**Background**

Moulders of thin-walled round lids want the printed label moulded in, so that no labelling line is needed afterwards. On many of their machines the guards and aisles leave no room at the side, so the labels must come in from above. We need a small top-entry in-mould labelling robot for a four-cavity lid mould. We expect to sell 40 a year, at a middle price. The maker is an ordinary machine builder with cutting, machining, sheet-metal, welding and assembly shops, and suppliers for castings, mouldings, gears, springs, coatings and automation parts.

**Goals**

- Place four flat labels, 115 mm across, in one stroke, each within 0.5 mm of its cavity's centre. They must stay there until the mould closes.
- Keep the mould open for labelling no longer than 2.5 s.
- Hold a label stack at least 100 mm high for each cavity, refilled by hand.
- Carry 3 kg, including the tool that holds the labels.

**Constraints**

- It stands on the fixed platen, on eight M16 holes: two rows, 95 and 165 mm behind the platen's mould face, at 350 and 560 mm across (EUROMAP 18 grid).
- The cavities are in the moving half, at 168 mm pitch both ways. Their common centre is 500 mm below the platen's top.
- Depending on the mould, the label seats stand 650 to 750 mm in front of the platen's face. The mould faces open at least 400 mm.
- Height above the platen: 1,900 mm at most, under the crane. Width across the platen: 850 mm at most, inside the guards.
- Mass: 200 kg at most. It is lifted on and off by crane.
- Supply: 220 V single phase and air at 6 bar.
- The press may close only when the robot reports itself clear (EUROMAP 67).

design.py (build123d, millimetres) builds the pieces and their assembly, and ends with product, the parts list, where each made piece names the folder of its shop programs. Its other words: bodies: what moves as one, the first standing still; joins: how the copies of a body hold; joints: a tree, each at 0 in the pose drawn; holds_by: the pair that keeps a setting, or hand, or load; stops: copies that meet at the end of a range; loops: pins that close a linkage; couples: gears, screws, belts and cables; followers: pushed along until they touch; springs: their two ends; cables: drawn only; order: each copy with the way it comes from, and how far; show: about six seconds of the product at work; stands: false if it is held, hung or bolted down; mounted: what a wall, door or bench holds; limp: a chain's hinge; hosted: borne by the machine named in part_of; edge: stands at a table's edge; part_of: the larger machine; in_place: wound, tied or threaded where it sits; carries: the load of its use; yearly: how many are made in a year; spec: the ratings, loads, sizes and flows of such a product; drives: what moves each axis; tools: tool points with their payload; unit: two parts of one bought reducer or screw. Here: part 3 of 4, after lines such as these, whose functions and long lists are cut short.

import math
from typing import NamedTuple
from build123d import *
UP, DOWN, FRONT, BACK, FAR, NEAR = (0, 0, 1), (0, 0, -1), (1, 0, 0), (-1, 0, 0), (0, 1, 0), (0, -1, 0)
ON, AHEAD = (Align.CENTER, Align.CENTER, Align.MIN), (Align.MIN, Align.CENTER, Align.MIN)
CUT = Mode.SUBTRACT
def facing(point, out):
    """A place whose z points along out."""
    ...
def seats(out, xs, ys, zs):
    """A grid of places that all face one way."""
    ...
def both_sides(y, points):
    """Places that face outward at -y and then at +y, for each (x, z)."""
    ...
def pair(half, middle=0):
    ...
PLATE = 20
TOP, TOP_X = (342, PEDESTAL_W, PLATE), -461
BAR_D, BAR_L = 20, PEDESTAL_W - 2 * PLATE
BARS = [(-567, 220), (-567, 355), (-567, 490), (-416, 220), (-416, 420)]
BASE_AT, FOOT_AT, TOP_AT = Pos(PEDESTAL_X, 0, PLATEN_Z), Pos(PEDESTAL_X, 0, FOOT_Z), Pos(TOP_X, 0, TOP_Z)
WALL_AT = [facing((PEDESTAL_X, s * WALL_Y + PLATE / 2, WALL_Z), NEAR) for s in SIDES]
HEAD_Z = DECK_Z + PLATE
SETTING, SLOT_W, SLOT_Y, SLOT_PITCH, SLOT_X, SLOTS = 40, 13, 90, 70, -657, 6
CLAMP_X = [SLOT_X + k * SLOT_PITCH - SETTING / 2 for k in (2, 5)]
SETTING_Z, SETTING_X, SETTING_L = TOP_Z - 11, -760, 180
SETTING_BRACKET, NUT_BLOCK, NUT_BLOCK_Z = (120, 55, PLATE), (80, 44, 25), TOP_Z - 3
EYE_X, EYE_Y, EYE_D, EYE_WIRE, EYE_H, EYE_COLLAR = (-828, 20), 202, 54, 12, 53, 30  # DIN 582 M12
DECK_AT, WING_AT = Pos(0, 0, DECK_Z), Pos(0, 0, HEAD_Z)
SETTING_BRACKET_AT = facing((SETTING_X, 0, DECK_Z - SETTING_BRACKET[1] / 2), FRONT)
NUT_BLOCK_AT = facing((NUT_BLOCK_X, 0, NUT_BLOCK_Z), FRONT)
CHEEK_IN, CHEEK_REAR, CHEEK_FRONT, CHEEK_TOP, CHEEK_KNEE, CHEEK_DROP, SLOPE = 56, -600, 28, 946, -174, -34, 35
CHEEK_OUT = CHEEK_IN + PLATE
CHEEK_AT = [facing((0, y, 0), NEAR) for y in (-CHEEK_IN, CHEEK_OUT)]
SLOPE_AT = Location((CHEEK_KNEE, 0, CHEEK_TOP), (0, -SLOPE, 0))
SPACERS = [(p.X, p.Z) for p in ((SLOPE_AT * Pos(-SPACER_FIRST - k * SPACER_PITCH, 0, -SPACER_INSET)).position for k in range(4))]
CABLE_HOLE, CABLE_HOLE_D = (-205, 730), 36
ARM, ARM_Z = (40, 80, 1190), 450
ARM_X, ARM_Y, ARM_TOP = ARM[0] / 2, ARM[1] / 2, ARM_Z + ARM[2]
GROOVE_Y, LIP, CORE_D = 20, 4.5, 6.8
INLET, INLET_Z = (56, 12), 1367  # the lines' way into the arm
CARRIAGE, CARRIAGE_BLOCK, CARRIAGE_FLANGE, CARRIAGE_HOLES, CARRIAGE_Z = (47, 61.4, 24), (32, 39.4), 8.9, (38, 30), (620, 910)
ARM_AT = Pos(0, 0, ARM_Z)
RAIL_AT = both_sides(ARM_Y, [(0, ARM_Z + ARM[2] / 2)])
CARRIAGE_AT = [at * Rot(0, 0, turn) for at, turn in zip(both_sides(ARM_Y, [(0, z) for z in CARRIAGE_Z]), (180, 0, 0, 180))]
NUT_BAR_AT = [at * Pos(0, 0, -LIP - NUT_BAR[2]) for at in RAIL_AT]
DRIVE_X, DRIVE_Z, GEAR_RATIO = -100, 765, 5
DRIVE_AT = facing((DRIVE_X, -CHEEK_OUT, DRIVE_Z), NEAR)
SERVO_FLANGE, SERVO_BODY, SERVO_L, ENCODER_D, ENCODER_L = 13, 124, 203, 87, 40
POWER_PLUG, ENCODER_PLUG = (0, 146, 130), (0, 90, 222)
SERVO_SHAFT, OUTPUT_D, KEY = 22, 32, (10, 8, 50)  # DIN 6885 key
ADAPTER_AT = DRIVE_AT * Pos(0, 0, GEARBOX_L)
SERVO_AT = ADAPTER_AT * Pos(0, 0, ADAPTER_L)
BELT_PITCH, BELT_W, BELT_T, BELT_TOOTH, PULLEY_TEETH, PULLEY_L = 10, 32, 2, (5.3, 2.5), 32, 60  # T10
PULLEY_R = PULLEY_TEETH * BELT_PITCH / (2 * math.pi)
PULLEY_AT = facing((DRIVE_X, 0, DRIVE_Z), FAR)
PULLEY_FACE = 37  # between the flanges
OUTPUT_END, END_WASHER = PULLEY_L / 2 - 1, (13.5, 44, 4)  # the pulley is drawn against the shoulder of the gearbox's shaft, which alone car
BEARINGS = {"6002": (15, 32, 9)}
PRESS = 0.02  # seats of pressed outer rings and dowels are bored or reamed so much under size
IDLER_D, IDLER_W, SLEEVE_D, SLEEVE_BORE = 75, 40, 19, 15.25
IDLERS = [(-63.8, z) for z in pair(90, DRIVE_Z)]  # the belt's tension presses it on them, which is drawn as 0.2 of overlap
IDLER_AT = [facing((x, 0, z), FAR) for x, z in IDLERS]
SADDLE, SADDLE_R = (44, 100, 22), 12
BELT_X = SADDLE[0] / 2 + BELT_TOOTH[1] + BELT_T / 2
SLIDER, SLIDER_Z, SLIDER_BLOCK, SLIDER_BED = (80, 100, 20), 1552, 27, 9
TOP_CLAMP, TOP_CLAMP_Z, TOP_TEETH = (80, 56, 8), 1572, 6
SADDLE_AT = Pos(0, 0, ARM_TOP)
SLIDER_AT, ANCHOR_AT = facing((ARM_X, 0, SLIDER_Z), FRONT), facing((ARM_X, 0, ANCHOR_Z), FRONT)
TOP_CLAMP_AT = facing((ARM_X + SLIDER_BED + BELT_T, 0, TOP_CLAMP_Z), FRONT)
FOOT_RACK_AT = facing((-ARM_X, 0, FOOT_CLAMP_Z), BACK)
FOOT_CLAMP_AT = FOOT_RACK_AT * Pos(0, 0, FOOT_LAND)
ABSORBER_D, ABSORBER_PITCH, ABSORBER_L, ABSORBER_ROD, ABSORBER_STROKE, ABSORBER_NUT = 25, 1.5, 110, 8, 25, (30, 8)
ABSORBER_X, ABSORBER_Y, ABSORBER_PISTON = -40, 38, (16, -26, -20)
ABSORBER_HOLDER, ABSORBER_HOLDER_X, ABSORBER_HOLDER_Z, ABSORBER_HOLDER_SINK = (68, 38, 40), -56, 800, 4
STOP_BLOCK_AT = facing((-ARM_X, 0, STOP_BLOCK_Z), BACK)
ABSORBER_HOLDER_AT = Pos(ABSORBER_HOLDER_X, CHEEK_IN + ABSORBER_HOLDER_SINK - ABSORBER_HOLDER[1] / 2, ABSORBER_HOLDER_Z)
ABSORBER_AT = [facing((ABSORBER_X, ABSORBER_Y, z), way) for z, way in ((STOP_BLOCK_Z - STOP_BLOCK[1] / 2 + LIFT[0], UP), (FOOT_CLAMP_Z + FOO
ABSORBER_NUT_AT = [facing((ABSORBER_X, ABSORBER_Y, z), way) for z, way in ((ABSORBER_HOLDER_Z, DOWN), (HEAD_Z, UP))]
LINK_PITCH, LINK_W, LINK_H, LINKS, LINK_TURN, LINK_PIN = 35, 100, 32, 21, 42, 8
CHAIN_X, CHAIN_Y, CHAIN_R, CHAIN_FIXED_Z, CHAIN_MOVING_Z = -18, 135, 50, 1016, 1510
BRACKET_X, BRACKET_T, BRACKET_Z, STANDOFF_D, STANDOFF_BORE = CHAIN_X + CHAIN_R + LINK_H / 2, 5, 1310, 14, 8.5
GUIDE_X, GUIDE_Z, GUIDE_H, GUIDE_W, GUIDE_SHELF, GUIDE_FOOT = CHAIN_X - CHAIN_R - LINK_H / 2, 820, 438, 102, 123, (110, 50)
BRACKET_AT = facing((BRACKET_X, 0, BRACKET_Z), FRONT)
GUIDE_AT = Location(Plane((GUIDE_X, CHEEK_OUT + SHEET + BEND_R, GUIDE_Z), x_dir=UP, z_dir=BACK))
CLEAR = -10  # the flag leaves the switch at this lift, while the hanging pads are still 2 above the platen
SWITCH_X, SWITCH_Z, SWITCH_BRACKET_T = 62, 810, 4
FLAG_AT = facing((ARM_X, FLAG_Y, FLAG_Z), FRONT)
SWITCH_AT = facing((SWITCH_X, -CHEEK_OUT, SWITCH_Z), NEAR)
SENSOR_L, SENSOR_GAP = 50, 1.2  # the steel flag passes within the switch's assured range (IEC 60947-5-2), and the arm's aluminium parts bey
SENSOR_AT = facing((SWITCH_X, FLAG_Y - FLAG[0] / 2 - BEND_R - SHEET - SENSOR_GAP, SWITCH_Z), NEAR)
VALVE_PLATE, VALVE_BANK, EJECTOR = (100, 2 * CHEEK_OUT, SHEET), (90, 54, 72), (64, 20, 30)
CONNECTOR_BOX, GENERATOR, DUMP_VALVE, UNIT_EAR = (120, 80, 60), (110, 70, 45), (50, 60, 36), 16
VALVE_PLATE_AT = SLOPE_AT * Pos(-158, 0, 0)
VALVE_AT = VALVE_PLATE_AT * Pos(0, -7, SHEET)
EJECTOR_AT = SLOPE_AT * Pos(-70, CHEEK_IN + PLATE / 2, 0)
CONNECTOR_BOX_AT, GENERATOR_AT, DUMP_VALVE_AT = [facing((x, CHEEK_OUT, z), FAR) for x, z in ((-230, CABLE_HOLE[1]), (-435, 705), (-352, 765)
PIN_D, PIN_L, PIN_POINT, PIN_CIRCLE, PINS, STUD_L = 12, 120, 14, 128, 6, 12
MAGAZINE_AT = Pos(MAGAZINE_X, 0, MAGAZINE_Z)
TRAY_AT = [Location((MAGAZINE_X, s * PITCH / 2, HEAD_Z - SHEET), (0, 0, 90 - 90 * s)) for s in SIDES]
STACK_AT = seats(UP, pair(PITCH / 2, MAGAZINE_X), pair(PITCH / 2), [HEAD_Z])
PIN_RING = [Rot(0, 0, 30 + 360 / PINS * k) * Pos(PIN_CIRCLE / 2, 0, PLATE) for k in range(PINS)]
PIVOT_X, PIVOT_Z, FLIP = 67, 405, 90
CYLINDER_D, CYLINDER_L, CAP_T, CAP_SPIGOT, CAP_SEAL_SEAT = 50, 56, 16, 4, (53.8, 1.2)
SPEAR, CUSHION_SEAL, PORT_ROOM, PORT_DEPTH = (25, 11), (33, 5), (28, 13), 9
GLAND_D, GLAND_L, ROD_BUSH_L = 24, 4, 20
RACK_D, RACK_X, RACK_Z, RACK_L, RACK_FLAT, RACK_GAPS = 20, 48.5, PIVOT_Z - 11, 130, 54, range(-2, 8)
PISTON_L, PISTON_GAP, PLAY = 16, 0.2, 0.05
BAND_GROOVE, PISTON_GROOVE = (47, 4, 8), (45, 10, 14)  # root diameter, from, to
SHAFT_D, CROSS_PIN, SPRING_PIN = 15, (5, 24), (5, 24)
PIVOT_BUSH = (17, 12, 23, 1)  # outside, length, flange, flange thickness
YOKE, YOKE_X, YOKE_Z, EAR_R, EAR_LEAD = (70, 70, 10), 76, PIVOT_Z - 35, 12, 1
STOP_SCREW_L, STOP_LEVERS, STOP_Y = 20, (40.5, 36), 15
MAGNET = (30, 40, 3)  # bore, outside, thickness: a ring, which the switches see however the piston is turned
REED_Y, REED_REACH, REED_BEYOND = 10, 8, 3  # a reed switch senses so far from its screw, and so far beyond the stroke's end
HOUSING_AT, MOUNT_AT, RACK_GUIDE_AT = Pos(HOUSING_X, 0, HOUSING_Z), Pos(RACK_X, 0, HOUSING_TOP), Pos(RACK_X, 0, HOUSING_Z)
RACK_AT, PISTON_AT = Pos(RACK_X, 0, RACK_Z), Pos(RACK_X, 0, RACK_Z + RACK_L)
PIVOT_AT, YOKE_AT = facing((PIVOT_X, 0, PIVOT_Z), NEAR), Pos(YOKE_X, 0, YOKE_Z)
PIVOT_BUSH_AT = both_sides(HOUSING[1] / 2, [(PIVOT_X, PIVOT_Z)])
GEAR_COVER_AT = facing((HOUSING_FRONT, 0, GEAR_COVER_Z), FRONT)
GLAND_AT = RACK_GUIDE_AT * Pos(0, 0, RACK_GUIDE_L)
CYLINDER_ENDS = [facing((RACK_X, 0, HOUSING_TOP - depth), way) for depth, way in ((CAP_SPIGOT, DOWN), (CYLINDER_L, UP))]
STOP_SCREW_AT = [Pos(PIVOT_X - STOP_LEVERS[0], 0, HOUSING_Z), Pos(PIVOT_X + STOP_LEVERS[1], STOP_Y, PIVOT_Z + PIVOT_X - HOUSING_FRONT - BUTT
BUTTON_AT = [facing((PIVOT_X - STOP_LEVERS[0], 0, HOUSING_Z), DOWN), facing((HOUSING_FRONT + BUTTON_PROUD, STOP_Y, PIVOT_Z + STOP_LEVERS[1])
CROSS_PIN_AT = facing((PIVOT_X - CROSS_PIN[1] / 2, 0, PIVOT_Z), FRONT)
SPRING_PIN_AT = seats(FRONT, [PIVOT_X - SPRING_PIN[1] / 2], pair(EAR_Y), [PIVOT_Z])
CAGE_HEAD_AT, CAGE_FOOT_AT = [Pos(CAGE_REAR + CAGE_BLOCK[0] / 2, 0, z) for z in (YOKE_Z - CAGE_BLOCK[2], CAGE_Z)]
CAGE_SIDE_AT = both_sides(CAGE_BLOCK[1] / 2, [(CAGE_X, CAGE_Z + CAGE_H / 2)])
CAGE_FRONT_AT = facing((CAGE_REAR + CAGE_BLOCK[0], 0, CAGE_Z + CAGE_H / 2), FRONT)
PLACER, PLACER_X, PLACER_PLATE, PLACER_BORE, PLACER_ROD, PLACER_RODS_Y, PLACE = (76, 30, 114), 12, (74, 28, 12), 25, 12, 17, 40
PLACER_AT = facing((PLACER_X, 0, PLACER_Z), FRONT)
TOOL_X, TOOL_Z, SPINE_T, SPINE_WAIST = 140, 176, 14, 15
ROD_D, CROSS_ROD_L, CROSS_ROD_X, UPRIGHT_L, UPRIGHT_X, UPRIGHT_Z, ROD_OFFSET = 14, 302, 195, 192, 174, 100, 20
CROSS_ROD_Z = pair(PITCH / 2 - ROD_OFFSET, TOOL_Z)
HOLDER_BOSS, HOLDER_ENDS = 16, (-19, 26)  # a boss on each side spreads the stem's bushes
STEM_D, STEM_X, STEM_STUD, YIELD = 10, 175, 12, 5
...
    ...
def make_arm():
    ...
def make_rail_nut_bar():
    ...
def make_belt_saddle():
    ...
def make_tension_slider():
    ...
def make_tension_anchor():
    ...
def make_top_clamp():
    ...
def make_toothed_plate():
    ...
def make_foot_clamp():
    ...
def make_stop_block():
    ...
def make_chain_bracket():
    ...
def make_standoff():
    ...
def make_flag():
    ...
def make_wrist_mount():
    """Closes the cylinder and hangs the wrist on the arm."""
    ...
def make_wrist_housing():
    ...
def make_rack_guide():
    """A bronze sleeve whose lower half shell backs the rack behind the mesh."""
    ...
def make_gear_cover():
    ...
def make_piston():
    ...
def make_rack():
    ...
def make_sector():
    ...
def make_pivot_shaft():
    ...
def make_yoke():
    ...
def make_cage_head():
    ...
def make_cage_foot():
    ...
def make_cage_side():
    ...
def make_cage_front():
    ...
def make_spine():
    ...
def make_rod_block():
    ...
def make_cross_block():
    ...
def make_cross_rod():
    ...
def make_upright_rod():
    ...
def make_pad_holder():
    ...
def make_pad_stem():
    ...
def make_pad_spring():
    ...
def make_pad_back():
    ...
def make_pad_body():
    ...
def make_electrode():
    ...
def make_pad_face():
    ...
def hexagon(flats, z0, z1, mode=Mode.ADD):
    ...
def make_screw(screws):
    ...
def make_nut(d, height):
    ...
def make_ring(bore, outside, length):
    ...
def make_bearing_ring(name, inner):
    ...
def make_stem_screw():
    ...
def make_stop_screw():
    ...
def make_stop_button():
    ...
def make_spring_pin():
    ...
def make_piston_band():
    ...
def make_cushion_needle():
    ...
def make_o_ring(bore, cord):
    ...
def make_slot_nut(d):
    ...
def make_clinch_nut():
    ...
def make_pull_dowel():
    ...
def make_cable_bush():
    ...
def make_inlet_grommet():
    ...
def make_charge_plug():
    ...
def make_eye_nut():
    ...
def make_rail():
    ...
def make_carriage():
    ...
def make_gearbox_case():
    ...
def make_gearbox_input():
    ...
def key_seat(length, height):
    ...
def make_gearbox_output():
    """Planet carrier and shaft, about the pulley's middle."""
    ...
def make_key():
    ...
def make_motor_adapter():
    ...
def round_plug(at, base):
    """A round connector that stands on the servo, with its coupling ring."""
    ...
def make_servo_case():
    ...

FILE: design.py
def make_encoder_cover():
    end = SERVO_L + ENCODER_L
    with BuildPart() as cover:
        disc(ENCODER_D, SERVO_L, end)
        with PolarLocations(ENCODER_D / 2, 24):
            block(3, 3, SERVO_L, end, CUT)
        extrude(octagon(108, 108, 18, SERVO_L), amount=8)
        with GridLocations(76, 76, 2, 2):  # heads of the tie screws
            disc(8.5, SERVO_L, SERVO_L + 13)
            disc(4, SERVO_L + 10, SERVO_L + 13, CUT)
        with Locations((0, 35)):
            block(34, 70, SERVO_L, end)
        round_plug(ENCODER_PLUG, 70)
        disc(70, SERVO_L, end - 4, CUT)
    return cover.part


def make_servo_rotor():
    with BuildPart() as rotor:
        disc(SERVO_SHAFT, -50, 8)
        disc(25, 8, 201)
        disc(30, 23.1, 185.9)
        disc(64, 35, 135)
        disc(9, 201, SERVO_L + 20)
    return rotor.part


def make_pulley():
    tip, face = PULLEY_R - BELT_T / 2, PULLEY_FACE / 2
    with BuildPart() as pulley:
        with BuildSketch():
            Circle(tip)
            with PolarLocations(tip, PULLEY_TEETH):
                Polygon(*mirrored([(0.2, 3.3), (-3, 2)]), align=None, mode=CUT)
        extrude(amount=face, both=True)
        with Locations(Pos(), Rot(180, 0, 0)):
            disc(106, face, face + 1.5)
            disc(56, 0, PULLEY_L / 2)
        Hole(OUTPUT_D / 2)
        key_seat(2 * PULLEY_L, KEY[1] + 0.3)
    return pulley.part


def belt_teeth(path, distances):
    """Teeth on the right of a pitch line."""
    with BuildSketch() as teeth:
        spots = [(path.position_at(s / path.length), path.tangent_at(s / path.length)) for s in distances]
        with Locations(*[Location((p.X, p.Y), math.degrees(math.atan2(t.Y, t.X)) - 90) for p, t in spots]):
            Polygon(*mirrored([(BELT_T / 2 + BELT_TOOTH[1] - 0.1, 1.75), (BELT_T / 2, BELT_TOOTH[0] / 2), (0, BELT_TOOTH[0] / 2)]), align=None)
    return teeth.sketch


def belt_run(out):
    """From the foot clamp up the arm's back and over the saddle to the top clamp, `out` outside the pitch line."""
    x, r = BELT_X + out, SADDLE_R + BELT_X - SADDLE[0] / 2 + out
    z, clamped = ARM_TOP + SADDLE[2] - SADDLE_R, ARM_X + SLIDER_BED + BELT_T / 2 + out
    with BuildLine() as line:
        Line((-x, ARM_Z + 5), (-x, z))
        RadiusArc((-x, z), (r - x, z + r), r)
        Line((r - x, z + r), (x - r, z + r))
        RadiusArc((x - r, z + r), (x, z), r)
        Polyline((x, z), (x, ARM_TOP), (clamped, TOP_CLAMP_Z + 34), (clamped, TOP_CLAMP_Z - TOP_TEETH * BELT_PITCH / 2))
    return line.wire()


def band(first, second):
    with BuildSketch() as strip:
        with BuildLine():
            add([*first.edges(), *second.edges()])
            Line(first @ 0, second @ 0)
            Line(first @ 1, second @ 1)
        make_face()
    return strip.sketch


def make_belt_run():
    # One belt is drawn as two parts: the run that travels with the arm, and the omega that stays in the head
    path = belt_run(0)
    back = [(k + 0.5) * BELT_PITCH for k in range(122)]
    front = [path.length - (k + 0.5) * BELT_PITCH for k in range(14)]
    with BuildPart() as belt:
        with BuildSketch():
            add(band(belt_run(BELT_T / 2), belt_run(-BELT_T / 2)))
            add(belt_teeth(path, back + front))
        extrude(amount=BELT_W / 2, both=True)
    return belt.part


def belt_omega(out):
    """Round the lower idler, the pulley and the upper idler, about the pulley's middle."""
    idler = Vector(IDLERS[1][0] - DRIVE_X, IDLERS[1][1] - DRIVE_Z)
    small, large = -IDLERS[1][0] - BELT_X - out, PULLEY_R + out
    normal = idler.normalized().rotate(Axis.Z, math.degrees(math.acos((small + large) / idler.length)))
    upper = [normal * large, idler - normal * small, idler + Vector(small, 0)]
    lower = [Vector(p.X, -p.Y) for p in upper]
    with BuildLine() as line:
        RadiusArc(lower[2], lower[1], -small)
        Line(lower[1], lower[0])
        ThreePointArc(lower[0], (-large, 0), upper[0])
        Line(upper[0], upper[1])
        RadiusArc(upper[1], upper[2], -small)
    return line.wire()


def make_belt_omega():
    path = belt_omega(0)
    free = range(25, 75, BELT_PITCH)  # the teeth in mesh are left off
    with BuildPart() as belt:
        with BuildSketch():
            add(band(belt_omega(BELT_T / 2), belt_omega(-BELT_T / 2)))
            add(belt_teeth(path, [*free, *[path.length - s for s in free]]))
            with Locations((-BELT_X - BELT_T / 2 - 0.05 - DRIVE_X, 0)):
                Rectangle(ARM[0], ARM[2], align=(Align.MIN, Align.CENTER), mode=CUT)
        extrude(amount=BELT_W / 2, both=True)
    return belt.part


def make_chain_link(socket=True, nose=True):
    """A link of the closed cable chain: its pins lie along z at y = 0 and one pitch on, and it bends toward +x."""
    half, side, knuckle = LINK_H / 2 - 0.2 * (socket and nose), LINK_W / 2, LINK_H / 2 - 2.4
    notch = LINK_PITCH - LINK_H * math.tan(math.radians(LINK_TURN + 1))
    with BuildPart() as link:
        with Locations((0, LINK_PITCH / 2)):
            Box(2 * half, LINK_PITCH - 0.2, LINK_W)
        if socket:
            disc(18, -side, side)
            block(2 * knuckle + 0.4, 2 * knuckle + 0.4, 2.8 - side, side - 2.8, CUT)
            Hole(LINK_PIN / 2)
        if nose:
            extrude(outline([(0, LINK_PITCH), (LINK_H, notch), (LINK_H, LINK_PITCH)]), amount=side, both=True, mode=CUT)
            with Locations((0, LINK_PITCH)):
                disc(18.4, -side, side, CUT)
                disc(2 * knuckle, 3 - side, side - 3)
                disc(LINK_PIN - 0.2, -side, side)
            with Locations((half / 2, LINK_PITCH + half / 2 - 3)):
                block(half, half + 6, 5 - side, side - 5, CUT)
        with Locations((0, LINK_PITCH / 2)):
            block(16, 3 * LINK_PITCH, 5 - side, side - 5, CUT)
    return link.part


def make_chain_fixed_end():
    with BuildPart() as end:
        add(make_chain_link(socket=False))
        with Locations(facing((LINK_H / 2, 10, 0), FRONT)), GridLocations(10, 10, 2, 9):  # two rows of strain-relief slots
            block(3, 6, -LINK_H / 2, 0, CUT)
        tapped(LINK_AT[0], "Fixed end screw")
    return end.part


def make_chain_moving_end():
    with BuildPart() as end:
        add(make_chain_link(nose=False))
        tapped(LINK_AT[-1], "Moving end screw")
    return end.part


def make_valve_bank():
    length, width, height = VALVE_BANK
    with BuildPart() as bank:
        block(length - 4, width, 0, height - 6)
        with GridLocations(0, width / 3, 1, 3):  # three valves with their coils
            block(length, width / 3 - 1, 0, height - 4)
            with Locations((10, 0)):
                block(length - 30, width / 3 - 3, 0, height + 2)
        with Locations((-6, -width / 2 - 12)):  # supply block
            block(62, 24, 0, height - 4)
        with Locations((-14, -width / 2 - 32)):  # regulator
            block(30, 16, 4, 36)
        with Locations(facing((-12, -width / 2 - 40, 19), NEAR)):
            disc(28, 0, 32)
            disc(20, 0, 38)
        with Locations((length / 2, 0)), GridLocations(0, width / 6, 1, 6):  # ribs of the manifold
            block(6, 4, 0, 10, CUT)
        with Locations(facing((length / 2 - 10, -width / 2, height / 2), NEAR)):  # tie rod's head
            disc(9, 0, 4)
            disc(4, 1, 4, CUT)
        seam(length, width, height - 24)
        tapped(VALVE_AT, "Valve screw")
    return bank.part


def make_ejector():
    length, width, height = EJECTOR
    with BuildPart() as ejector:
        block(length, width, 0, 20)
        with Locations((length / 2 - 9, 0)):  # vacuum switch
            block(18, width, 0, height)
        with Locations((-9, 0)):  # filter
            block(22, width - 4, 0, height - 3)
        with Locations(facing((length / 2, 0, height - 11), FRONT)), GridLocations(9, 11, 2, 2):  # the switch's keys and lamps
            block(4, 6, -1.5, 0, CUT)
        clearance(EJECTOR_AT, "Ejector screw")
    return ejector.part


def wall_unit(size, at):
    with BuildPart() as unit:
        Box(*size, align=ON)
        fillet(unit.edges().filter_by(Axis.Z), 5)
        block(size[0] + 2 * UNIT_EAR, 30, 0, 4)
        clearance(at, "Unit screw")
    return unit.part


def make_connector_box():
    with BuildPart() as box:
        add(wall_unit(CONNECTOR_BOX, CONNECTOR_BOX_AT))
        with GridLocations(60, 44, 2, 2):  # keyed sockets to the cabinet: power, encoder, signals, air
            disc(22, CONNECTOR_BOX[2], CONNECTOR_BOX[2] + 12)
            disc(16, CONNECTOR_BOX[2] + 2, CONNECTOR_BOX[2] + 12, CUT)
            with Locations((0, 8)):
                block(3, 3, CONNECTOR_BOX[2], CONNECTOR_BOX[2] + 12)
    return box.part


def make_generator():
    return wall_unit(GENERATOR, GENERATOR_AT)


def make_dump_valve():
    with BuildPart() as valve:
        add(wall_unit(DUMP_VALVE, DUMP_VALVE_AT))
        with Locations(facing((0, DUMP_VALVE[1] / 2, DUMP_VALVE[2] / 2), FAR)):  # silencer
            disc(16, 0, 24)
    return valve.part


def make_splitter():
    with BuildPart() as splitter:
        Box(*SPLITTER, align=ON)
        fillet(splitter.edges().filter_by(Axis.Z), 2)
        with GridLocations(0, SPLITTER_PITCH, 1, 4):
            disc(SENSOR_PLUG[0], 0, SPLITTER[2] + SENSOR_PLUG[1])
        clearance(SPLITTER_AT, "Splitter screw")
    return splitter.part


def make_distributor():
    width, thick = DISTRIBUTOR_FLANGE
    with BuildPart() as distributor:
        Box(*DISTRIBUTOR, align=ON)
        fillet(distributor.edges().group_by(Axis.Z)[-1], 2)
        with Locations((-(DISTRIBUTOR[0] + width) / 2, 0)):
            block(width, DISTRIBUTOR[1], 0, thick)
        clearance(DISTRIBUTOR_AT, "Distributor screw")
    return distributor.part


def make_reed_switch():
    with BuildPart() as switch:
        with Locations((0, -REED_REACH)):
            block(8, 24, 0, 6)
        Hole(METRIC[3][1] / 2)
    return switch.part


def make_shock_absorber():
    d, low, high = ABSORBER_PISTON
    with BuildPart() as absorber:  # its face is the dead stop
        disc(ABSORBER_D, -ABSORBER_L, 0)
        chamfer(absorber.edges().filter_by(GeomType.CIRCLE), 1)
        disc(d, low - ABSORBER_STROKE, high, CUT)
        disc(ABSORBER_ROD, high, 0, CUT)
    return absorber.part


def make_absorber_rod():
    d, low, high = ABSORBER_PISTON
    with BuildPart() as rod:
        disc(d - PLAY, low, high)
        disc(ABSORBER_ROD - PLAY, low, ABSORBER_STROKE)
    return rod.part


def make_absorber_nut():
    with BuildPart() as nut:
        hexagon(ABSORBER_NUT[0], 0, ABSORBER_NUT[1])
        Hole(ABSORBER_D / 2)
    return nut.part


def make_placer_body():
    with BuildPart() as body:
        Box(*PLACER, align=ON)
        chamfer(body.edges().filter_by(Axis.Z), 1)
        with GridLocations(2 * PLACER_RODS_Y, 0, 2, 1):
            disc(PLACER_BORE, 10, 20 + PLACE, CUT)
            disc(PLACER_ROD, 10, PLACER[2], CUT)
        with Locations((-30, 0)):  # stroke adjuster
            disc(13, -10, 0)
        with Locations(facing((-PLACER[0] / 2, 0, PLACER_PORTS[1].position.X - PLACER_X), BACK)):  # plug of the spare port
            disc(10, -2, 0, CUT)
            disc(7, -2, -0.5)
        with within(PLACER_AT, PLACER_PORTS):
            disc(5, -PLACER[0] / 2 - PLACER_RODS_Y, 0, CUT)
        tapped(PLACER_AT, "Cylinder screw", "Reed switch screw")
        dowelled(PLACER_AT, PLACER_DOWELS, beyond=1)
    return body.part


def make_placer_rods():
    face = TOOL_X - PLACER_X
    with BuildPart() as rods:
        block(*PLACER_PLATE[:2], face - PLACER_PLATE[2], face)
        with GridLocations(2 * PLACER_RODS_Y, 0, 2, 1):
            disc(PLACER_BORE - 2 * PLAY, 10, 20)
            disc(PLACER_ROD - PLAY, 10, face - 1)
        tapped(PLACER_AT, "Tool screw", beyond=1)
        dowelled(PLACER_AT, TOOL_DOWELS, beyond=1)
    return rods.part

def make_fitting(bore=FITTING_BORE):
    with BuildPart() as fitting:
        disc(5, -4, 0)
        hexagon(10, 0, 4)
        disc(9.8, 4, FITTING_H - 2.2)
        disc(8, 4, FITTING_H)
        disc(4, FITTING_H - 15, FITTING_H, CUT)
        Hole(bore / 2)
    return fitting.part


def make_port_plug():
    with BuildPart() as plug:
        disc(5, -4, 0)
        hexagon(8, 0, 5)
    return plug.part


def make_pivot_bush():
    outside, length, flange, thick = PIVOT_BUSH
    with BuildPart() as bush:
        disc(outside + 2 * PRESS, thick - length, 0)
        disc(flange, 0, thick)
        Hole(SHAFT_D / 2 + PRESS / 2)
    return bush.part


def make_cup_fitting():
    with BuildPart() as fitting:
        disc(5, -4.5, 0)
        hexagon(8, 0, 3)
        disc(4, 3, 6)
        Hole(1)
    return fitting.part


def make_cup():
    with BuildPart() as cup:
        turned([(4, 3), (6.6, 3), (6.6, 5.4), (8.2, 7.7), (10, CUP_H - 0.4), (10, CUP_H), (6.6, 8.6), (4, 8.6)])
    return cup.part


# The cable chain's shape at any height of the arm

def root(function, low, high):
    """Where a rising function passes zero."""
    for _ in range(30):
        middle = (low + high) / 2
        low, high = (low, middle) if function(middle) > 0 else (middle, high)
    return low


def chain_pins(lift):
    """(x, z) of the pins: up the guide, over a half circle and down to the bracket."""
    def track(s, bow):
        turn = min(max((s - bow) / CHAIN_R, 0), math.pi)
        return CHAIN_X - CHAIN_R * math.cos(turn), min(s, bow) + CHAIN_R * math.sin(turn) - max(s - bow - math.pi * CHAIN_R, 0)

    def laid(bow):
        s, pins = CHAIN_FIXED_Z, [track(CHAIN_FIXED_Z, bow)]
        for _ in range(LINKS):
            s = root(lambda t: math.dist(track(t, bow), pins[-1]) - LINK_PITCH, s, s + 2 * LINK_PITCH)
            pins.append(track(s, bow))
        return pins

    return laid(root(lambda bow: laid(bow)[-1][1] - CHAIN_MOVING_Z - lift, CHAIN_FIXED_Z, ARM_TOP))


def chain_leans(lift):
    """Each link's lean from upright, the fixed end first."""
    pins = chain_pins(lift)
    return [0, *[abs(math.degrees(math.atan2(b[0] - a[0], b[1] - a[1]))) for a, b in zip(pins, pins[1:])]]


CHAIN_PINS, CHAIN_LEANS = chain_pins(0), chain_leans(0)
CHAIN_BENDS = [b - a for a, b in zip(CHAIN_LEANS, CHAIN_LEANS[1:])]
LINK_AT = [facing((x, CHAIN_Y, z), NEAR) * Rot(0, 0, -lean)
           for (x, z), lean in zip([(CHAIN_X - CHAIN_R, CHAIN_FIXED_Z - LINK_PITCH), *CHAIN_PINS], [*CHAIN_LEANS, 180])]


def placed(piece, places):
    return [at * piece for at in places]


def screwed(name):
    return placed(make_screw(SCREWS[name]), SCREWS[name].seats)


def pinned(dowels):
    return placed(round_bar(dowels.d, dowels.length), along(dowels.seats, -dowels.length))


def washed(d):
    """The washers of one size, under their screws' heads."""
    return placed(make_ring(*WASHER[d]), [at for screws in SCREWS.values() if screws.washer and screws.d == d for at in along(screws.seats, -WASHER[d][2])])


def slot_nuts(*names):
    """Under the lips of the arm's grooves, behind these screws."""
    points = [seat.position for name in names for seat in SCREWS[name].seats]
    return [facing((math.copysign(ARM_X - LIP, p.X), p.Y, p.Z), FRONT if p.X > 0 else BACK) for p in points]


def along(places, *heights):
    return [at * Pos(0, 0, z) for at in places for z in heights]


IDLER_BEARING_AT = along(IDLER_AT, -IDLER_W / 2, IDLER_W / 2 - BEARINGS["6002"][2])

if __name__ == "__main__":
    assembly = Compound(children=[
        BASE_AT * make_base_plate(),  # Base plate-1
        FOOT_AT * make_foot_plate(),  # Foot plate-1
        WALL_AT[0] * make_near_wall(),  # Near wall-1
        WALL_AT[1] * make_far_wall(),  # Far wall-1
        *placed(make_pedestal_bar(), [facing((x, -BAR_L / 2, z), FAR) for x, z in BARS]),  # Pedestal bar
        TOP_AT * make_top_plate(),  # Top plate-1
        *pinned(GUIDE_DOWELS),  # Guide dowel
        NUT_BLOCK_AT * make_nut_block(),  # Nut block-1
        DECK_AT * make_deck(),  # Deck-1
        SETTING_BRACKET_AT * make_setting_bracket(),  # Setting bracket-1
        *placed(make_nut(12, 6), seats(FRONT, (SETTING_X + PLATE + 0.1, SETTING_X + PLATE + 6.1), [0], [SETTING_Z])),  # Setting nut
        WING_AT * make_rear_wing(),  # Rear wing-1
        WING_AT * make_near_wing(),  # Near wing-1
        WING_AT * make_far_wing(),  # Far wing-1
        *placed(make_eye_nut(), seats(UP, EYE_X, pair(EYE_Y), [HEAD_Z + PLATE])),  # Lifting eye
        CHEEK_AT[0] * make_near_cheek(),  # Near cheek-1
        CHEEK_AT[1] * make_far_cheek(),  # Far cheek-1
        *pinned(CHEEK_DOWELS),  # Cheek dowel
        *placed(make_cheek_spacer(), [facing((x, -CHEEK_IN, z), FAR) for x, z in SPACERS]),  # Cheek spacer
        *placed(make_carriage(), CARRIAGE_AT),  # Carriage
        *placed(make_carriage_shim(), along(CARRIAGE_AT, CARRIAGE[2])),  # Carriage shim
        *placed(make_cable_bush(), both_sides(CHEEK_IN, [CABLE_HOLE])),  # Cable bush
        ABSORBER_HOLDER_AT * make_absorber_holder(),  # Absorber holder-1
        *placed(make_shock_absorber(), ABSORBER_AT),  # Shock absorber
        *placed(make_absorber_rod(), ABSORBER_AT),  # Absorber rod
        *placed(make_absorber_nut(), ABSORBER_NUT_AT),  # Absorber nut
        *placed(make_idler_axle(), along(IDLER_AT, -CHEEK_IN)),  # Idler axle
        *placed(make_idler_sleeve(), along(IDLER_AT, -CHEEK_IN, IDLER_W / 2)),  # Idler sleeve
        *placed(make_idler(), IDLER_AT),  # Idler
        *placed(make_bearing_ring("6002", True), IDLER_BEARING_AT),  # Idler bearing inner
        *placed(make_bearing_ring("6002", False), IDLER_BEARING_AT),  # Idler bearing outer
        DRIVE_AT * make_gearbox_case(),  # Gearbox case-1
        DRIVE_AT * make_gearbox_input(),  # Gearbox input-1
        PULLEY_AT * make_gearbox_output(),  # Gearbox output-1
        ADAPTER_AT * make_motor_adapter(),  # Motor adapter-1
        SERVO_AT * make_servo_case(),  # Servo case-1
        SERVO_AT * make_encoder_cover(),  # Encoder cover-1
        SERVO_AT * make_servo_rotor(),  # Servo rotor-1
        SERVO_AT * Pos(0, 0, 30) * make_ring(65, 106, 110),  # Servo stator-1
        SERVO_AT * Pos(0, 0, 152) * make_ring(30.4, 96, 34),  # Servo brake-1
        SERVO_AT * Pos(0, 0, SERVO_L) * make_ring(9.2, 56, 26),  # Servo encoder-1
        *placed(make_ring(25.05, 52, 15), along([SERVO_AT], 8, 186)),  # Servo bearing
        PULLEY_AT * Pos(0, OUTPUT_D / 2 - 1) * make_key(),  # Key-1
        PULLEY_AT * make_pulley(),  # Pulley-1
        PULLEY_AT * Pos(0, 0, PULLEY_L / 2) * make_ring(*END_WASHER),  # End washer-1
        facing((0, 0, 0), NEAR) * make_belt_run(),  # Belt run-1
        facing((DRIVE_X, 0, DRIVE_Z), NEAR) * make_belt_omega(),  # Belt omega-1
        GUIDE_AT * make_chain_guide(),  # Chain guide-1
        LINK_AT[0] * make_chain_fixed_end(),  # Chain fixed end-1
        *placed(make_chain_link(), LINK_AT[1:-1]),  # Chain link
        LINK_AT[-1] * make_chain_moving_end(),  # Chain moving end-1
        SWITCH_AT * make_switch_bracket(),  # Switch bracket-1
        SENSOR_AT * round_bar(8, SENSOR_L),  # Arm clear switch-1
        SWITCH_AT * Pos(0, 0, SWITCH_BRACKET_T) * make_nut(8, 4),  # Lock nut-1
        VALVE_PLATE_AT * make_valve_plate(),  # Valve plate-1
        VALVE_AT * make_valve_bank(),  # Valve bank-1
        EJECTOR_AT * make_ejector(),  # Ejector-1
        CONNECTOR_BOX_AT * make_connector_box(),  # Connector box-1
        GENERATOR_AT * make_generator(),  # Charging generator-1
        DUMP_VALVE_AT * make_dump_valve(),  # Dump valve-1
        *pinned(MAGAZINE_DOWELS),  # Magazine dowel
        MAGAZINE_AT * make_magazine_frame(),  # Magazine frame-1
        *placed(make_tray(), TRAY_AT),  # Tray
        *placed(make_stack_plate(), STACK_AT),  # Stack plate
        *placed(make_guide_pin(), [at * pin for at in STACK_AT for pin in PIN_RING]),  # Guide pin
        ARM_AT * make_arm(),  # Arm-1
        facing((ARM_X, 0, INLET_Z), FRONT) * make_inlet_grommet(),  # Inlet grommet-1
        *placed(make_rail(), RAIL_AT),  # Rail
        *placed(make_rail_nut_bar(), NUT_BAR_AT),  # Rail nut bar
        SADDLE_AT * make_belt_saddle(),  # Belt saddle-1
        SLIDER_AT * make_tension_slider(),  # Tension slider-1
        ANCHOR_AT * make_tension_anchor(),  # Tension anchor-1
        TOP_CLAMP_AT * make_top_clamp(),  # Top clamp-1
        FOOT_RACK_AT * make_toothed_plate(),  # Toothed plate-1
        FOOT_CLAMP_AT * make_foot_clamp(),  # Foot clamp-1
        STOP_BLOCK_AT * make_stop_block(),  # Stop block-1
        *pinned(ARM_DOWELS),  # Arm dowel
        BRACKET_AT * make_chain_bracket(),  # Chain bracket-1
        *placed(make_standoff(), along(SCREWS["Bracket screw"].seats, ARM_X - BRACKET_X - BRACKET_T)),  # Standoff
        FLAG_AT * make_flag(),  # Flag-1
        *placed(make_slot_nut(8), slot_nuts("Tensioner screw", "Bracket screw")),  # Large slot nut
        *placed(make_slot_nut(6), slot_nuts("Foot clamp screw", "Mount screw", "Flag screw", "Stop block screw")),  # Small slot nut
        MOUNT_AT * make_wrist_mount(),  # Wrist mount-1
        *pinned(MOUNT_DOWELS),  # Mount dowel
        HOUSING_AT * make_wrist_housing(),  # Wrist housing-1
        *pinned(CAP_DOWELS),  # Cap dowel
        GEAR_COVER_AT * make_gear_cover(),  # Gear cover-1
        MOUNT_AT * Pos(0, 0, -CAP_SEAL_SEAT[1] / 2) * make_o_ring(CYLINDER_D, 1.5),  # Cap seal-1
        *placed(make_ring(SPEAR[0] - 0.4, CUSHION_SEAL[0] + 0.1, CUSHION_SEAL[1]), along(CYLINDER_ENDS, -CUSHION_SEAL[1])),  # Cushion seal
        *placed(make_cushion_needle(), NEEDLE_AT),  # Cushion needle
        RACK_GUIDE_AT * make_rack_guide(),  # Rack guide-1
        *pinned(RACK_GUIDE_DOWELS),  # Rack guide dowel
        GLAND_AT * Pos(0, 0, GLAND_L / 2) * make_o_ring(19.8, 2.4),  # Rod seal-1
        GLAND_AT * Pos(0, 0, GLAND_L) * make_ring(RACK_D, PORT_ROOM[0] + 2 * PRESS, ROD_BUSH_L),  # Rod bush-1
        RACK_AT * make_rack(),  # Rack-1
        PISTON_AT * make_piston(),  # Piston-1
        PISTON_AT * Pos(0, 0, sum(PISTON_GROOVE[1:]) / 2) * make_o_ring(44.5, 3),  # Piston seal-1
        PISTON_AT * Pos(0, 0, BAND_GROOVE[1]) * make_piston_band(),  # Piston band-1
        PISTON_AT * make_ring(*MAGNET),  # Piston magnet-1
        PIVOT_AT * make_sector(),  # Sector-1
        PIVOT_AT * make_pivot_shaft(),  # Pivot shaft-1
        *placed(make_pivot_bush(), PIVOT_BUSH_AT),  # Pivot bush
        CROSS_PIN_AT * make_pull_dowel(),  # Cross pin-1
        *placed(make_spring_pin(), SPRING_PIN_AT),  # Spring pin
        YOKE_AT * make_yoke(),  # Yoke-1
        *placed(make_stop_button(), BUTTON_AT),  # Stop button
        *placed(make_stop_screw(), STOP_SCREW_AT),  # Stop screw
        facing((PIVOT_X - STOP_LEVERS[0], 0, YOKE_Z), DOWN) * make_nut(8, 4),  # Lock nut-2
        Pos(PIVOT_X + STOP_LEVERS[1], STOP_Y, YOKE_Z + YOKE[2]) * make_nut(8, 4),  # Lock nut-3
        SWITCH_AT * Pos(0, 0, -4) * make_nut(8, 4),  # Lock nut-4
        *pinned(YOKE_DOWELS),  # Yoke dowel
        *pinned(PLACER_DOWELS),  # Cylinder dowel
        CAGE_HEAD_AT * make_cage_head(),  # Cage head-1
        CAGE_FOOT_AT * make_cage_foot(),  # Cage foot-1
        *placed(make_cage_side(), CAGE_SIDE_AT),  # Cage side
        CAGE_FRONT_AT * make_cage_front(),  # Cage front-1
        PLACER_AT * make_placer_body(),  # Placing cylinder-1
        PLACER_AT * make_placer_rods(),  # Placing rods-1
        *placed(make_reed_switch(), REED_AT),  # Reed switch
        SPLITTER_AT * make_splitter(),  # Sensor splitter-1
        DISTRIBUTOR_AT * make_distributor(),  # Charge distributor-1
        *placed(make_fitting(), [*FLIP_PORTS, *PLACER_PORTS, GALLERY_INLET]),  # Fitting
        *placed(make_fitting(RESTRICTOR), SPINE_PORTS),  # Restrictor fitting
        *placed(make_fitting(), PAD_PORTS),  # Pad fitting
        SPARE_PORT * make_port_plug(),  # Port plug-1
        SPINE_AT * make_spine(),  # Spine-1
        *pinned(TOOL_DOWELS),  # Tool dowel
        ROD_BLOCK_AT * make_rod_block(),  # Rod block-1
        *placed(make_cross_block(), CROSS_BLOCK_AT),  # Cross block
        Pos(UPRIGHT_X, 0, UPRIGHT_Z) * make_upright_rod(),  # Upright rod-1
        *placed(make_cross_rod(), seats(FAR, [CROSS_ROD_X], [-CROSS_ROD_L / 2], CROSS_ROD_Z)),  # Cross rod
        *placed(make_pad_holder(), HOLDER_AT),  # Pad holder
        *placed(make_ring(STEM_D, BUSH[0] + 2 * PRESS, BUSH[1]), [at * facing((x, 0, 0), FRONT) for at in HOLDER_AT for x in (HOLDER_ENDS[0], HOLDER_ENDS[1] - BUSH[1])]),  # Stem bush
        *placed(make_pad_stem(), STEM_AT),  # Pad stem
        *placed(make_pad_spring(), along(STEM_AT, SPRING_X - STEM_X)),  # Pad spring
        *placed(make_pad_back(), PAD_AT),  # Pad back
        *placed(make_o_ring(PAD_SEALS[0], 2), along(PAD_AT, PAD_BACK_T - SEAL_GROOVE[1] / 2)),  # Inner pad seal
        *placed(make_o_ring(PAD_SEALS[1], 2), along(PAD_AT, PAD_BACK_T - SEAL_GROOVE[1] / 2)),  # Outer pad seal
        *placed(make_pad_body(), along(PAD_AT, PAD_BACK_T)),  # Pad body
        *placed(make_electrode(), [at * ELECTRODE_AT for at in along(PAD_AT, CUP_SEAT)]),  # Electrode
        *placed(make_pad_face(), along(PAD_AT, CUP_SEAT)),  # Pad face
        *placed(make_cup_fitting(), [at * cup for at in along(PAD_AT, CUP_SEAT) for cup in CUP_RING]),  # Cup fitting
        *placed(make_cup(), [at * cup for at in along(PAD_AT, CUP_SEAT) for cup in CUP_RING]),  # Cup
        *placed(make_clinch_nut(), CLINCH_AT),  # Clinch nut
        *placed(make_nut(6, 3), ADJUSTER_NUT_AT),  # Adjuster nut
        *placed(make_charge_plug(), [at * ELECTRODE_AT for at in PAD_AT]),  # Charge plug
        *washed(12),  # Large washer
        *washed(6),  # Small washer
        *screwed("Platen screw"),  # Platen screw
        *screwed("Foot screw"),  # Foot screw
        *screwed("Wall screw"),  # Wall screw
        *screwed("Top plate screw"),  # Top plate screw
        *screwed("Bar screw"),  # Bar screw
        *screwed("Nut block screw"),  # Nut block screw
        *screwed("Deck clamp screw"),  # Deck clamp screw
        *screwed("Setting screw"),  # Setting screw
        *screwed("Setting bracket screw"),  # Setting bracket screw
        *screwed("Wing screw"),  # Wing screw
        *screwed("Eye screw"),  # Eye screw
        *screwed("Cheek screw"),  # Cheek screw
        *screwed("Spacer screw"),  # Spacer screw
        *screwed("Axle screw"),  # Axle screw
        *screwed("Carriage screw"),  # Carriage screw
        *screwed("Rail screw"),  # Rail screw
        *screwed("Gearbox screw"),  # Gearbox screw
        *screwed("Adapter screw"),  # Adapter screw
        *screwed("Servo screw"),  # Servo screw
        *screwed("Draw screw"),  # Draw screw
        *screwed("Absorber holder screw"),  # Absorber holder screw
        *screwed("Stop block screw"),  # Stop block screw
        *screwed("Saddle screw"),  # Saddle screw
        *screwed("Top clamp screw"),  # Top clamp screw
        *screwed("Tensioner screw"),  # Tensioner screw
        *screwed("Tension screw"),  # Tension screw
        *screwed("Foot clamp screw"),  # Foot clamp screw
        *screwed("Bracket screw"),  # Bracket screw
        *screwed("Guide screw"),  # Guide screw
        *screwed("Fixed end screw"),  # Fixed end screw
        *screwed("Moving end screw"),  # Moving end screw
        *screwed("Flag screw"),  # Flag screw
        *screwed("Switch bracket screw"),  # Switch bracket screw
        *screwed("Valve plate screw"),  # Valve plate screw
        *screwed("Valve screw"),  # Valve screw
        *screwed("Ejector screw"),  # Ejector screw
        *screwed("Unit screw"),  # Unit screw
        *screwed("Magazine screw"),  # Magazine screw
        *screwed("Tray screw"),  # Tray screw
        *screwed("Stack screw"),  # Stack screw
        *screwed("Stack adjuster"),  # Stack adjuster
        *screwed("Tray adjuster"),  # Tray adjuster
        *screwed("Mount screw"),  # Mount screw
        *screwed("Housing screw"),  # Housing screw
        *screwed("Cap screw"),  # Cap screw
        *screwed("Piston screw"),  # Piston screw
        *screwed("Gear cover screw"),  # Gear cover screw
        *screwed("Yoke screw"),  # Yoke screw
        *screwed("Cage side screw"),  # Cage side screw
        *screwed("Cage front screw"),  # Cage front screw
        *screwed("Cylinder screw"),  # Cylinder screw
        *screwed("Reed switch screw"),  # Reed switch screw
        *screwed("Splitter screw"),  # Splitter screw
        *screwed("Distributor screw"),  # Distributor screw
        *screwed("Tool screw"),  # Tool screw
        *screwed("Rod block screw"),  # Rod block screw
        *screwed("Cross block screw"),  # Cross block screw
        *screwed("Cross rod set screw"),  # Cross rod set screw
        *screwed("Upright set screw"),  # Upright set screw
        *screwed("Gallery plug"),  # Gallery plug
        *screwed("Holder screw"),  # Holder screw
        *placed(make_stem_screw(), SCREWS["Stem screw"].seats),  # Stem screw
        *screwed("Pad screw"),  # Pad screw
        *screwed("Rim screw"),  # Rim screw
    ])


# The product

def copies(name, *numbers):
    """Named copies; without numbers, a whole group of screws."""
    return [f"{name}-{k}" for k in numbers or range(1, len(SCREWS[name].seats) + 1)]


def first(name, count):
    return copies(name, *range(1, count + 1))


def ones(*names):
    return [f"{name}-1" for name in names]


def groups(*names):
    return [copy for name in names for copy in copies(name)]


def washers(name):
    """The copies that lie under one group of screws."""
    d = SCREWS[name].d
    owners = [group for group, screws in SCREWS.items() if screws.washer and screws.d == d for _ in screws.seats]
    return copies("Large washer" if d == 12 else "Small washer", *[k for k, group in enumerate(owners, 1) if group == name])


def thread(d, start, end, male=False, pitch=None, at=Pos()):
    return {"male": male, "d": d, "pitch": pitch or METRIC[d][0], "from": list((at * Pos(0, 0, start)).position), "to": list((at * Pos(0, 0, end)).position)}


def threads_for(at, name, which=slice(None)):
    """The tapped holes that a bought unit has for a group of screws."""
    screws = SCREWS[name]
    return [thread(screws.d, -screws.grip, -screws.length - 2 * METRIC[screws.d][0], at=at.inverse() * seat) for seat in screws.seats[which]]


def made(material, finish, *names, **more):
    return {name: {"folder": name.lower().replace(" ", "_"), "material": material, "finish": finish, **more} for name in names}


def bought(name, material, finish, grams, **more):
    return {"bought": name, "material": material, "finish": finish, "grams": grams, **more}


def put(names, way=None, travel=60):
    step = {"put": [names] if isinstance(names, str) else names}
    return {**step, "from": list(way), "travel": travel} if way else step


def drive_in(name, *numbers):
    """Steps that put a group of screws in, after their washers, for each way they come from."""
    ways = {}
    for k, seat in enumerate(SCREWS[name].seats, 1):
        if k in numbers or not numbers:
            ways.setdefault(tuple(round(v, 6) for v in seat.z_axis.direction), []).append(k - 1)
    layers = [washers(name), copies(name)] if SCREWS[name].washer else [copies(name)]
    return [put([layer[k] for k in which], way, SCREWS[name].length + SCREWS[name].d + 3) for way, which in ways.items() for layer in layers]


def aside(name, steps, way, travel):
    return [{"group": name, "steps": steps}, put("@" + name, way, travel)]


def bearing(name, k):
    return [f"{name} bearing inner-{k}", f"{name} bearing outer-{k}"]


def spot(at, x=0, y=0, z=0):
    return tuple((at * Pos(x, y, z)).position)


def run(d, *legs):
    """Points of a line that goes from corner to corner with bends of 3.6 diameters; a body's name holds for the corners after it."""
    corners = []
    for leg in legs:
        if isinstance(leg, str):
            body = leg
        else:
            corners.append((body, Vector(leg)))
    ways = [(b[1] - a[1]).normalized() for a, b in zip(corners, corners[1:])]
    points = [(*corners[0], ways[0])]
    for (body, corner), (onward, _), before, after in zip(corners[1:], corners[2:], ways, ways[1:]):
        cut = 3.6 * d * math.tan(math.radians(before.get_angle(after)) / 2)
        points += [(body, corner - before * cut, before), (onward, corner + after * cut, after)]
    return [[body, list(point), list(way)] for body, point, way in [*points, (*corners[-1], ways[-1])]]


def cable(d, finish, *legs):
    return {"d": d, "finish": finish, "through": run(d, *legs)}


def into(port, lead=16):
    """The last two corners of a hose."""
    return spot(port, z=FITTING_H + lead), spot(port, z=FITTING_H - 6)


def lane(k):
    """Where line k of the seven lies: its y in the chain, its z in the arm's inlet, its x in the arm."""
    return CHAIN_Y + 6 * (k - 3), INLET_Z + 3 + 4.5 * (k - 3), 4.5 * (k - 3)


def arm_line(k, finish, source, target):
    """A line of 4 mm from the head through the chain and down the arm's core."""
    y, z, x = lane(k)
    fixed, moving = pair(CHAIN_R, CHAIN_X)
    rise = run(4, "head", *source, (source[-1][0], y, GUIDE_Z - 12), (fixed, y, GUIDE_Z - 12), (fixed, y, CHAIN_FIXED_Z - LINK_PITCH / 2))
    links = [[f"link {n}", list(spot(at, 0, LINK_PITCH / 2, CHAIN_Y - y)), list(at.y_axis.direction)] for n, at in enumerate(LINK_AT[1:-1], 1)]
    fall = run(4, "arm", (moving, y, CHAIN_MOVING_Z - LINK_PITCH / 2), (moving, y, z), (BRACKET_X - 3, 0, z), (x, 0, z), *target)
    return {"d": 4, "finish": finish, "through": rise + links + fall}


def from_valve(k, x, z):
    port = spot(VALVE_AT, x, VALVE_BANK[1] / 2, z)
    return [port, (port[0], lane(k)[0], port[2])]


def arm_foot(k, y, z):
    """Out of the arm's foot to its far side."""
    return [(lane(k)[2], 0, z), (lane(k)[2], y, z)]


def round_pivot(k, z):
    """Over the pivot's axis, where the flip leaves a line's length as it is, and down beside the cage."""
    y = 58 - 5 * k
    return [*arm_foot(k, y, PIVOT_Z), (PIVOT_X, y, PIVOT_Z), "wrist", (PIVOT_X, y, z)]


def servo_cable(d, plug, dx, dz):
    """From a plug on the servo, down behind it and through both cheeks."""
    x, y, z = spot(SERVO_AT, *plug)
    hole_x, hole_z = CABLE_HOLE[0] + dx, CABLE_HOLE[1] + dz
    return cable(d, LEAD, "head", (x, y, z), (x, y, z + 4 * d), (hole_x, y + 85, z + 4 * d), (hole_x, y + 85, hole_z), (hole_x, CHEEK_OUT, hole_z))

def pad_lead(k):
    """From the distributor, past the cross rod, to a pad's plug."""
    (y, z), plug = PADS[k - 1], PAD_AT[k - 1] * ELECTRODE_AT
    end, level = spot(plug, z=-CHARGE_PLUG[2]), TOOL_Z + math.copysign(OUTLET_Z, z - TOOL_Z)
    back, front = TOOL_X - DISTRIBUTOR[2] + 8, end[0] - 12
    return cable(3, HIGH_VOLTAGE, "tool", (back, DISTRIBUTOR_Y + math.copysign(DISTRIBUTOR[0] / 2, y), level), (back, end[1], level), (front, end[1], level), f"pad {k}", (front, *end[1:]), end)


def from_plug(k, out):
    """The first two corners of a lead from the splitter's plug k, counted from the top."""
    return [spot(SPLITTER_AT, x, (k - 1.5) * SPLITTER_PITCH, SPLITTER[2] + SENSOR_PLUG[1] - 5) for x in (SENSOR_PLUG[0] / 2, out)]


ALUMINIUM, STEEL, BRIGHT, STAINLESS = "aluminium 6061-T6", "mild steel S235", "free-cutting steel 11SMnPb30", "stainless steel 304"
LINED = "mild steel strip with sintered bronze and PTFE lining"
GREY, SLATE, HOSE, LEAD, HIGH_VOLTAGE = "#8e8e8e paint", "#56626a anodised", "#9fb4c4 plastic", "dark grey rubber", "#b0b0b0 rubber"
SERVO = "AC servo motor 130 frame, 220 V 1.5 kW, 3000 rpm, 4.8 N m, with 24 V brake of 8 N m and 17 bit absolute encoder"
GEARBOX = "planetary gearbox 5:1, 142 frame, 32 mm keyed shaft for 6 kN radial, clamp hub for 22 mm, 8 arcmin"
GUIDE = "profile rail and carriage 15, flanged, 1190 long, two carriages, 11.4 kN"
BELT = "timing belt T10, 32 wide, open, steel cords, polyamide-faced teeth (PAZ), 1540 long"
CHAIN = "closed cable chain 100 x 32, pitch 35, radius 50, with end links and strain-relief combs"
TWIN_ROD = "twin-rod air cylinder 25 x 40, magnetic pistons, 589 N at 6 bar"
CUP = "vacuum suction cup 10 mm, flat, silicone, on an insulating M5 male nipple, 2.6 N"
ABSORBER = "hydraulic shock absorber M25 x 1.5, stroke 25, 220 J a stroke and 340 J in an emergency, with dead stop and lock nut"
NORMAL = tuple(SLOPE_AT.z_axis.direction)
BOX_TOP = CONNECTOR_BOX_AT.position.Z + CONNECTOR_BOX[1] / 2
EACH_PAD = range(1, len(PADS) + 1)
PICK = HEAD_Z + 3 - (PIVOT_Z + PAD_X + CUP_SEAT + CUP_H - PIVOT_X + PLACE)  # the lift at which the cups press 3 into the stacks
TURN, MOULD = CLEAR + 2, -650  # the lifts at which the wrist flips, above the platen, and at which the labels are placed
PLACING = [{"move": {"place": end}, "seconds": 0.35} for end in (PLACE, 0)]


def pad_steps(k):
    cups = range(4 * k - 3, 4 * k + 1)
    return [
        *aside(f"holder {k}", [put(f"Pad holder-{k}"), put(f"Stem bush-{2 * k - 1}", BACK, 15), put(f"Stem bush-{2 * k}", FRONT, 15)], FAR if PADS[k - 1][0] > 0 else NEAR, 100),
        *drive_in("Holder screw", k),
        *aside(f"pad {k}", [
            put(f"Pad back-{k}"), put([f"Inner pad seal-{k}", f"Outer pad seal-{k}"], FRONT), put(f"Pad body-{k}", FRONT),
            *[put([f"Cup fitting-{n}", f"Cup-{n}"], FRONT) for n in cups], put(f"Electrode-{k}", FRONT), put(f"Pad face-{k}", FRONT),
            *drive_in("Pad screw", 2 * k - 1, 2 * k), *drive_in("Rim screw", *cups), put(f"Pad fitting-{k}", BACK), put(f"Charge plug-{k}", BACK),
            put(f"Pad stem-{k}", BACK), put(f"Pad spring-{k}", BACK, 70)], FRONT, 60),
        *drive_in("Stem screw", k)]


def idler_steps(k):
    return aside(f"idler {k}", [
        put(f"Idler-{k}"), put(bearing("Idler", 2 * k - 1), NEAR), put(f"Idler axle-{k}", FAR, 120), put(bearing("Idler", 2 * k), FAR),
        put(f"Idler sleeve-{2 * k - 1}", NEAR), put(f"Idler sleeve-{2 * k}", FAR)], FAR, 130)


def absorber_steps(k):
    return [put([f"Shock absorber-{k}", f"Absorber rod-{k}"], UP, ABSORBER_L + ABSORBER_STROKE), put(f"Absorber nut-{k}", ABSORBER_NUT_AT[k - 1].z_axis.direction, ABSORBER_L)]


def lift_move(start, end, count):
    """The arm's way with soft ramps, in twelfths of a second, while the chain rolls along."""
    steps = []
    for k in range(1, count + 1):
        lift = start + (end - start) * (1 - math.cos(math.pi * k / count)) / 2
        leans = chain_leans(lift)
        bends = {f"chain {n + 1}": round(leans[n + 1] - leans[n] - CHAIN_BENDS[n], 3) for n in range(LINKS)}
        steps.append({"move": {"lift": round(lift, 3), **bends}, "seconds": 1 / 12, "steady": True})
    return steps


product = {
    "name": "Top-entry in-mould labelling robot",
    "yearly": 40,
    # Long cut edges are broken 0.3 in the programs; the upright corners, hole mouths and sawn ends of pieces too large to tumble are deburred by hand before coating
    "pieces": {
        **made(STEEL, GREY, "Base plate", "Foot plate", "Near wall", "Far wall"),
        **made(STEEL, GREY, "Top plate", threads=[thread(12, 0, PLATE, at=Pos(x - SLOT_PITCH / 2 - TOP_X, y)) for x in CLAMP_X for y in pair(SLOT_Y)]),  # the second set for the deck's clamp screws
        **made(STEEL, "zinc steel", "Nut block", threads=[thread(12, 0, NUT_BLOCK[2], at=Pos(0, SETTING_Z - NUT_BLOCK_Z))]),
        **made(STEEL, "zinc steel", "Rail nut bar", "Chain guide"),
        **made(STEEL, GREY, "Flag", "Switch bracket"),
        **made(BRIGHT, "zinc steel", "Pedestal bar", "Cheek spacer", "Idler sleeve"),
        **made("steel C45", "blackened steel", "Idler axle"),
        **made("alloy steel 42CrMo4", "blackened steel", "Sector"),
        **made("alloy steel 42CrMo4", "ground steel", "Rack"),
        **made("alloy steel 42CrMo4", "#78848c steel", "Pivot shaft", grade="+QT, 1000 to 1200 MPa"),  # turned from quenched and tempered bar
        **made(ALUMINIUM, GREY, "Deck", threads=[thread(ABSORBER_D, 0, PLATE, pitch=ABSORBER_PITCH, at=Pos(ABSORBER_X, ABSORBER_Y))]),
        **made(ALUMINIUM, "aluminium", "Absorber holder",
               threads=[thread(ABSORBER_D, 0, ABSORBER_HOLDER[2], pitch=ABSORBER_PITCH, at=ABSORBER_HOLDER_AT.inverse() * Pos(ABSORBER_X, ABSORBER_Y, ABSORBER_HOLDER_Z))]),
        **made(ALUMINIUM, GREY, "Setting bracket", "Rear wing", "Near wing", "Far wing"),
        **made(ALUMINIUM, "#cfcb8a paint", "Near cheek", "Far cheek"),
        **made(ALUMINIUM, "#e6c8ea paint", "Magazine frame"),
        **made(ALUMINIUM, "#62cc14 anodised", "Stack plate", threads=[thread(6, 0, -PLATE, at=at) for at in PIN_RING]),
        **made("aluminium 7075-T6", "#e4de24 anodised", "Guide pin", threads=[thread(6, -2, -STUD_L, male=True)]),
        **made(ALUMINIUM, SLATE, "Wrist mount", "Wrist housing", "Gear cover"),
        **made(ALUMINIUM, SLATE, "Yoke", threads=[*[thread(8, 0, YOKE[2], pitch=1, at=Pos(at.position.X - YOKE_X, at.position.Y)) for at in STOP_SCREW_AT], *threads_for(YOKE_AT, "Yoke screw")]),
        **made(ALUMINIUM, "aluminium", "Idler", "Stop block", "Valve plate", "Belt saddle", "Tension slider", "Tension anchor", "Top clamp", "Toothed plate", "Foot clamp",
               "Chain bracket", "Standoff", "Cage head", "Cage foot", "Cage side", "Cage front", "Spine", "Rod block", "Cross block", "Cross rod", "Upright rod", "Pad holder"),
        **made("aluminium 6063-T6", "#b9b3c0 anodised", "Arm"),
        **made(STAINLESS, "stainless steel", "Tray", "Carriage shim"),
        **made("aluminium 1050-H14", "aluminium", "Electrode"),
        **made("stainless steel 303", "stainless steel", "Pad stem", threads=[thread(8, STEM_L + RELIEF[8][1], STEM_L + STEM_STUD, male=True)]),
        **made("spring steel", "steel", "Pad spring"),
        **made(ALUMINIUM, "aluminium", "Piston"),
        **made("phosphor bronze", "bronze", "Rack guide"),
        **made("PVC", "#9a92c0 plastic", "Pad back", threads=[thread(8, -PAD_HUB[1], STEM_STUD + 2 - PAD_HUB[1])]),
        **made("PVC", "#9a92c0 plastic", "Pad body"),
        **made("phenolic laminate", "#96571f plastic", "Pad face", grade="static-dissipative, 1e8 Ohm cm"),  # with its resistor it passes 0.1 mA, which pins a label in 0.05 s
        **{name: {"bought": f"{s.norm} M{s.d}x{s.length}", "finish": "#f0a030 paint" if "adjuster" in name else "zinc steel" if s.norm == "ISO10642" else "#9420c8 paint"}
           for name, s in SCREWS.items()},
        **{name: bought(f"insulating socket screw M{SCREWS[name].d} x {SCREWS[name].length}, PEEK", "PEEK plastic", "#503018 plastic", 0.4,
                        threads=[thread(SCREWS[name].d, 0, -SCREWS[name].length, male=True)]) for name in ("Pad screw", "Rim screw")},
        "Platen screw": {"bought": "ISO4762 M16x60", "finish": "#9420c8 paint", "hosted": True},
        "Setting nut": {"bought": "ISO4035 M12"},
        "Adjuster nut": {"bought": "ISO4035 M6", "finish": "#f0a030 paint"},
        "Clinch nut": {"bought": "CLINCH M6"},  # the hardened kind for stainless sheet
        "Large washer": {"bought": "ISO7089 M12"},
        "Small washer": {"bought": "ISO7089 M6"},
        "Lock nut": {"bought": "ISO4035 M8x1"},
        **{name: {"bought": f"{s.norm} {s.d}x{s.length}"} for name, s in (
            ("Cheek dowel", CHEEK_DOWELS), ("Tool dowel", TOOL_DOWELS), ("Magazine dowel", MAGAZINE_DOWELS), ("Mount dowel", MOUNT_DOWELS), ("Cap dowel", CAP_DOWELS),
            ("Rack guide dowel", RACK_GUIDE_DOWELS), ("Yoke dowel", YOKE_DOWELS), ("Cylinder dowel", PLACER_DOWELS))},
        **{name: bought(f"hardened dowel pin {s.d} m6 x {s.length}, steel, {s.norm}", "hardened steel", "steel", grams) for name, s, grams in (("Guide dowel", GUIDE_DOWELS, 18), ("Arm dowel", ARM_DOWELS, 5.3))},
        "Spring pin": bought("slotted spring pin ISO 8752 5 x 24, for a drilled hole", "spring steel", "black steel", 2.3),
        "End washer": bought("large washer DIN440 13.5 x 44 x 4", "mild steel", "zinc steel", 43),
        "Stem screw": bought("socket cap screw M5 x 8 with dog point 3.5", "hardened steel", "#9420c8 paint", 2.5, threads=[thread(5, 0, DOG[1] - SCREWS["Stem screw"].length, male=True)]),
        "Stop screw": bought("stop screw M8 x 1, 20 long, hardened", "hardened steel", "black steel", 6, threads=[thread(8, 0, -STOP_SCREW_L, male=True, pitch=1)]),
        "Stop button": bought("rest button DIN6321 A 10 x 6, hardened", "hardened steel", "black steel", 5.7),
        "Cross pin": bought("pull dowel pin DIN7979 5 m6 x 24, tapped M3 for drawing", "hardened steel", "steel", 3.4),
        **{f"Idler bearing {ring}": {"bought": "BEARING 6002"} for ring in ("inner", "outer")},
        "Cap seal": {"bought": "ORING 50x1.5"},
        "Rod seal": {"bought": "ORING 19.8x2.4"},
        "Piston seal": {"bought": "ORING 44.5x3"},
        "Piston band": bought("split piston guide band 47 x 50 x 3.9", "PTFE", "dark grey plastic", 2, flexible=True),
        "Cushion seal": bought("pneumatic cushion seal 25 x 33 x 5, NBR on a steel case, pressed in, with check lip", "rubber NBR", "black rubber", 4),
        "Cushion needle": bought("cushion needle M5 with its seal, self-locking", "brass", "nickel", 1.5, threads=[thread(5, 0, -7, male=True)]),
        "Inner pad seal": {"bought": f"ORING {PAD_SEALS[0]}x2"},
        "Outer pad seal": {"bought": f"ORING {PAD_SEALS[1]}x2"},
        "Piston magnet": bought("ring magnet 40 x 30 x 3, magnetised along, neodymium N42", "neodymium magnet", "nickel", 12.4),
        "Lifting eye": bought("ring nut DIN582 M12, 340 kg", "forged steel C15E", "zinc steel", 150, threads=[thread(12, 0, 15)]),
        "Rail": bought(GUIDE, "bearing steel", "ground steel", 1725),
        "Carriage": bought(GUIDE, "bearing steel", "ground steel", 170,
                           threads=[thread(5, 0, -CARRIAGE_FLANGE, at=at) for at in seats(UP, pair(CARRIAGE_HOLES[0] / 2), pair(CARRIAGE_HOLES[1] / 2), [CARRIAGE[2]])]),
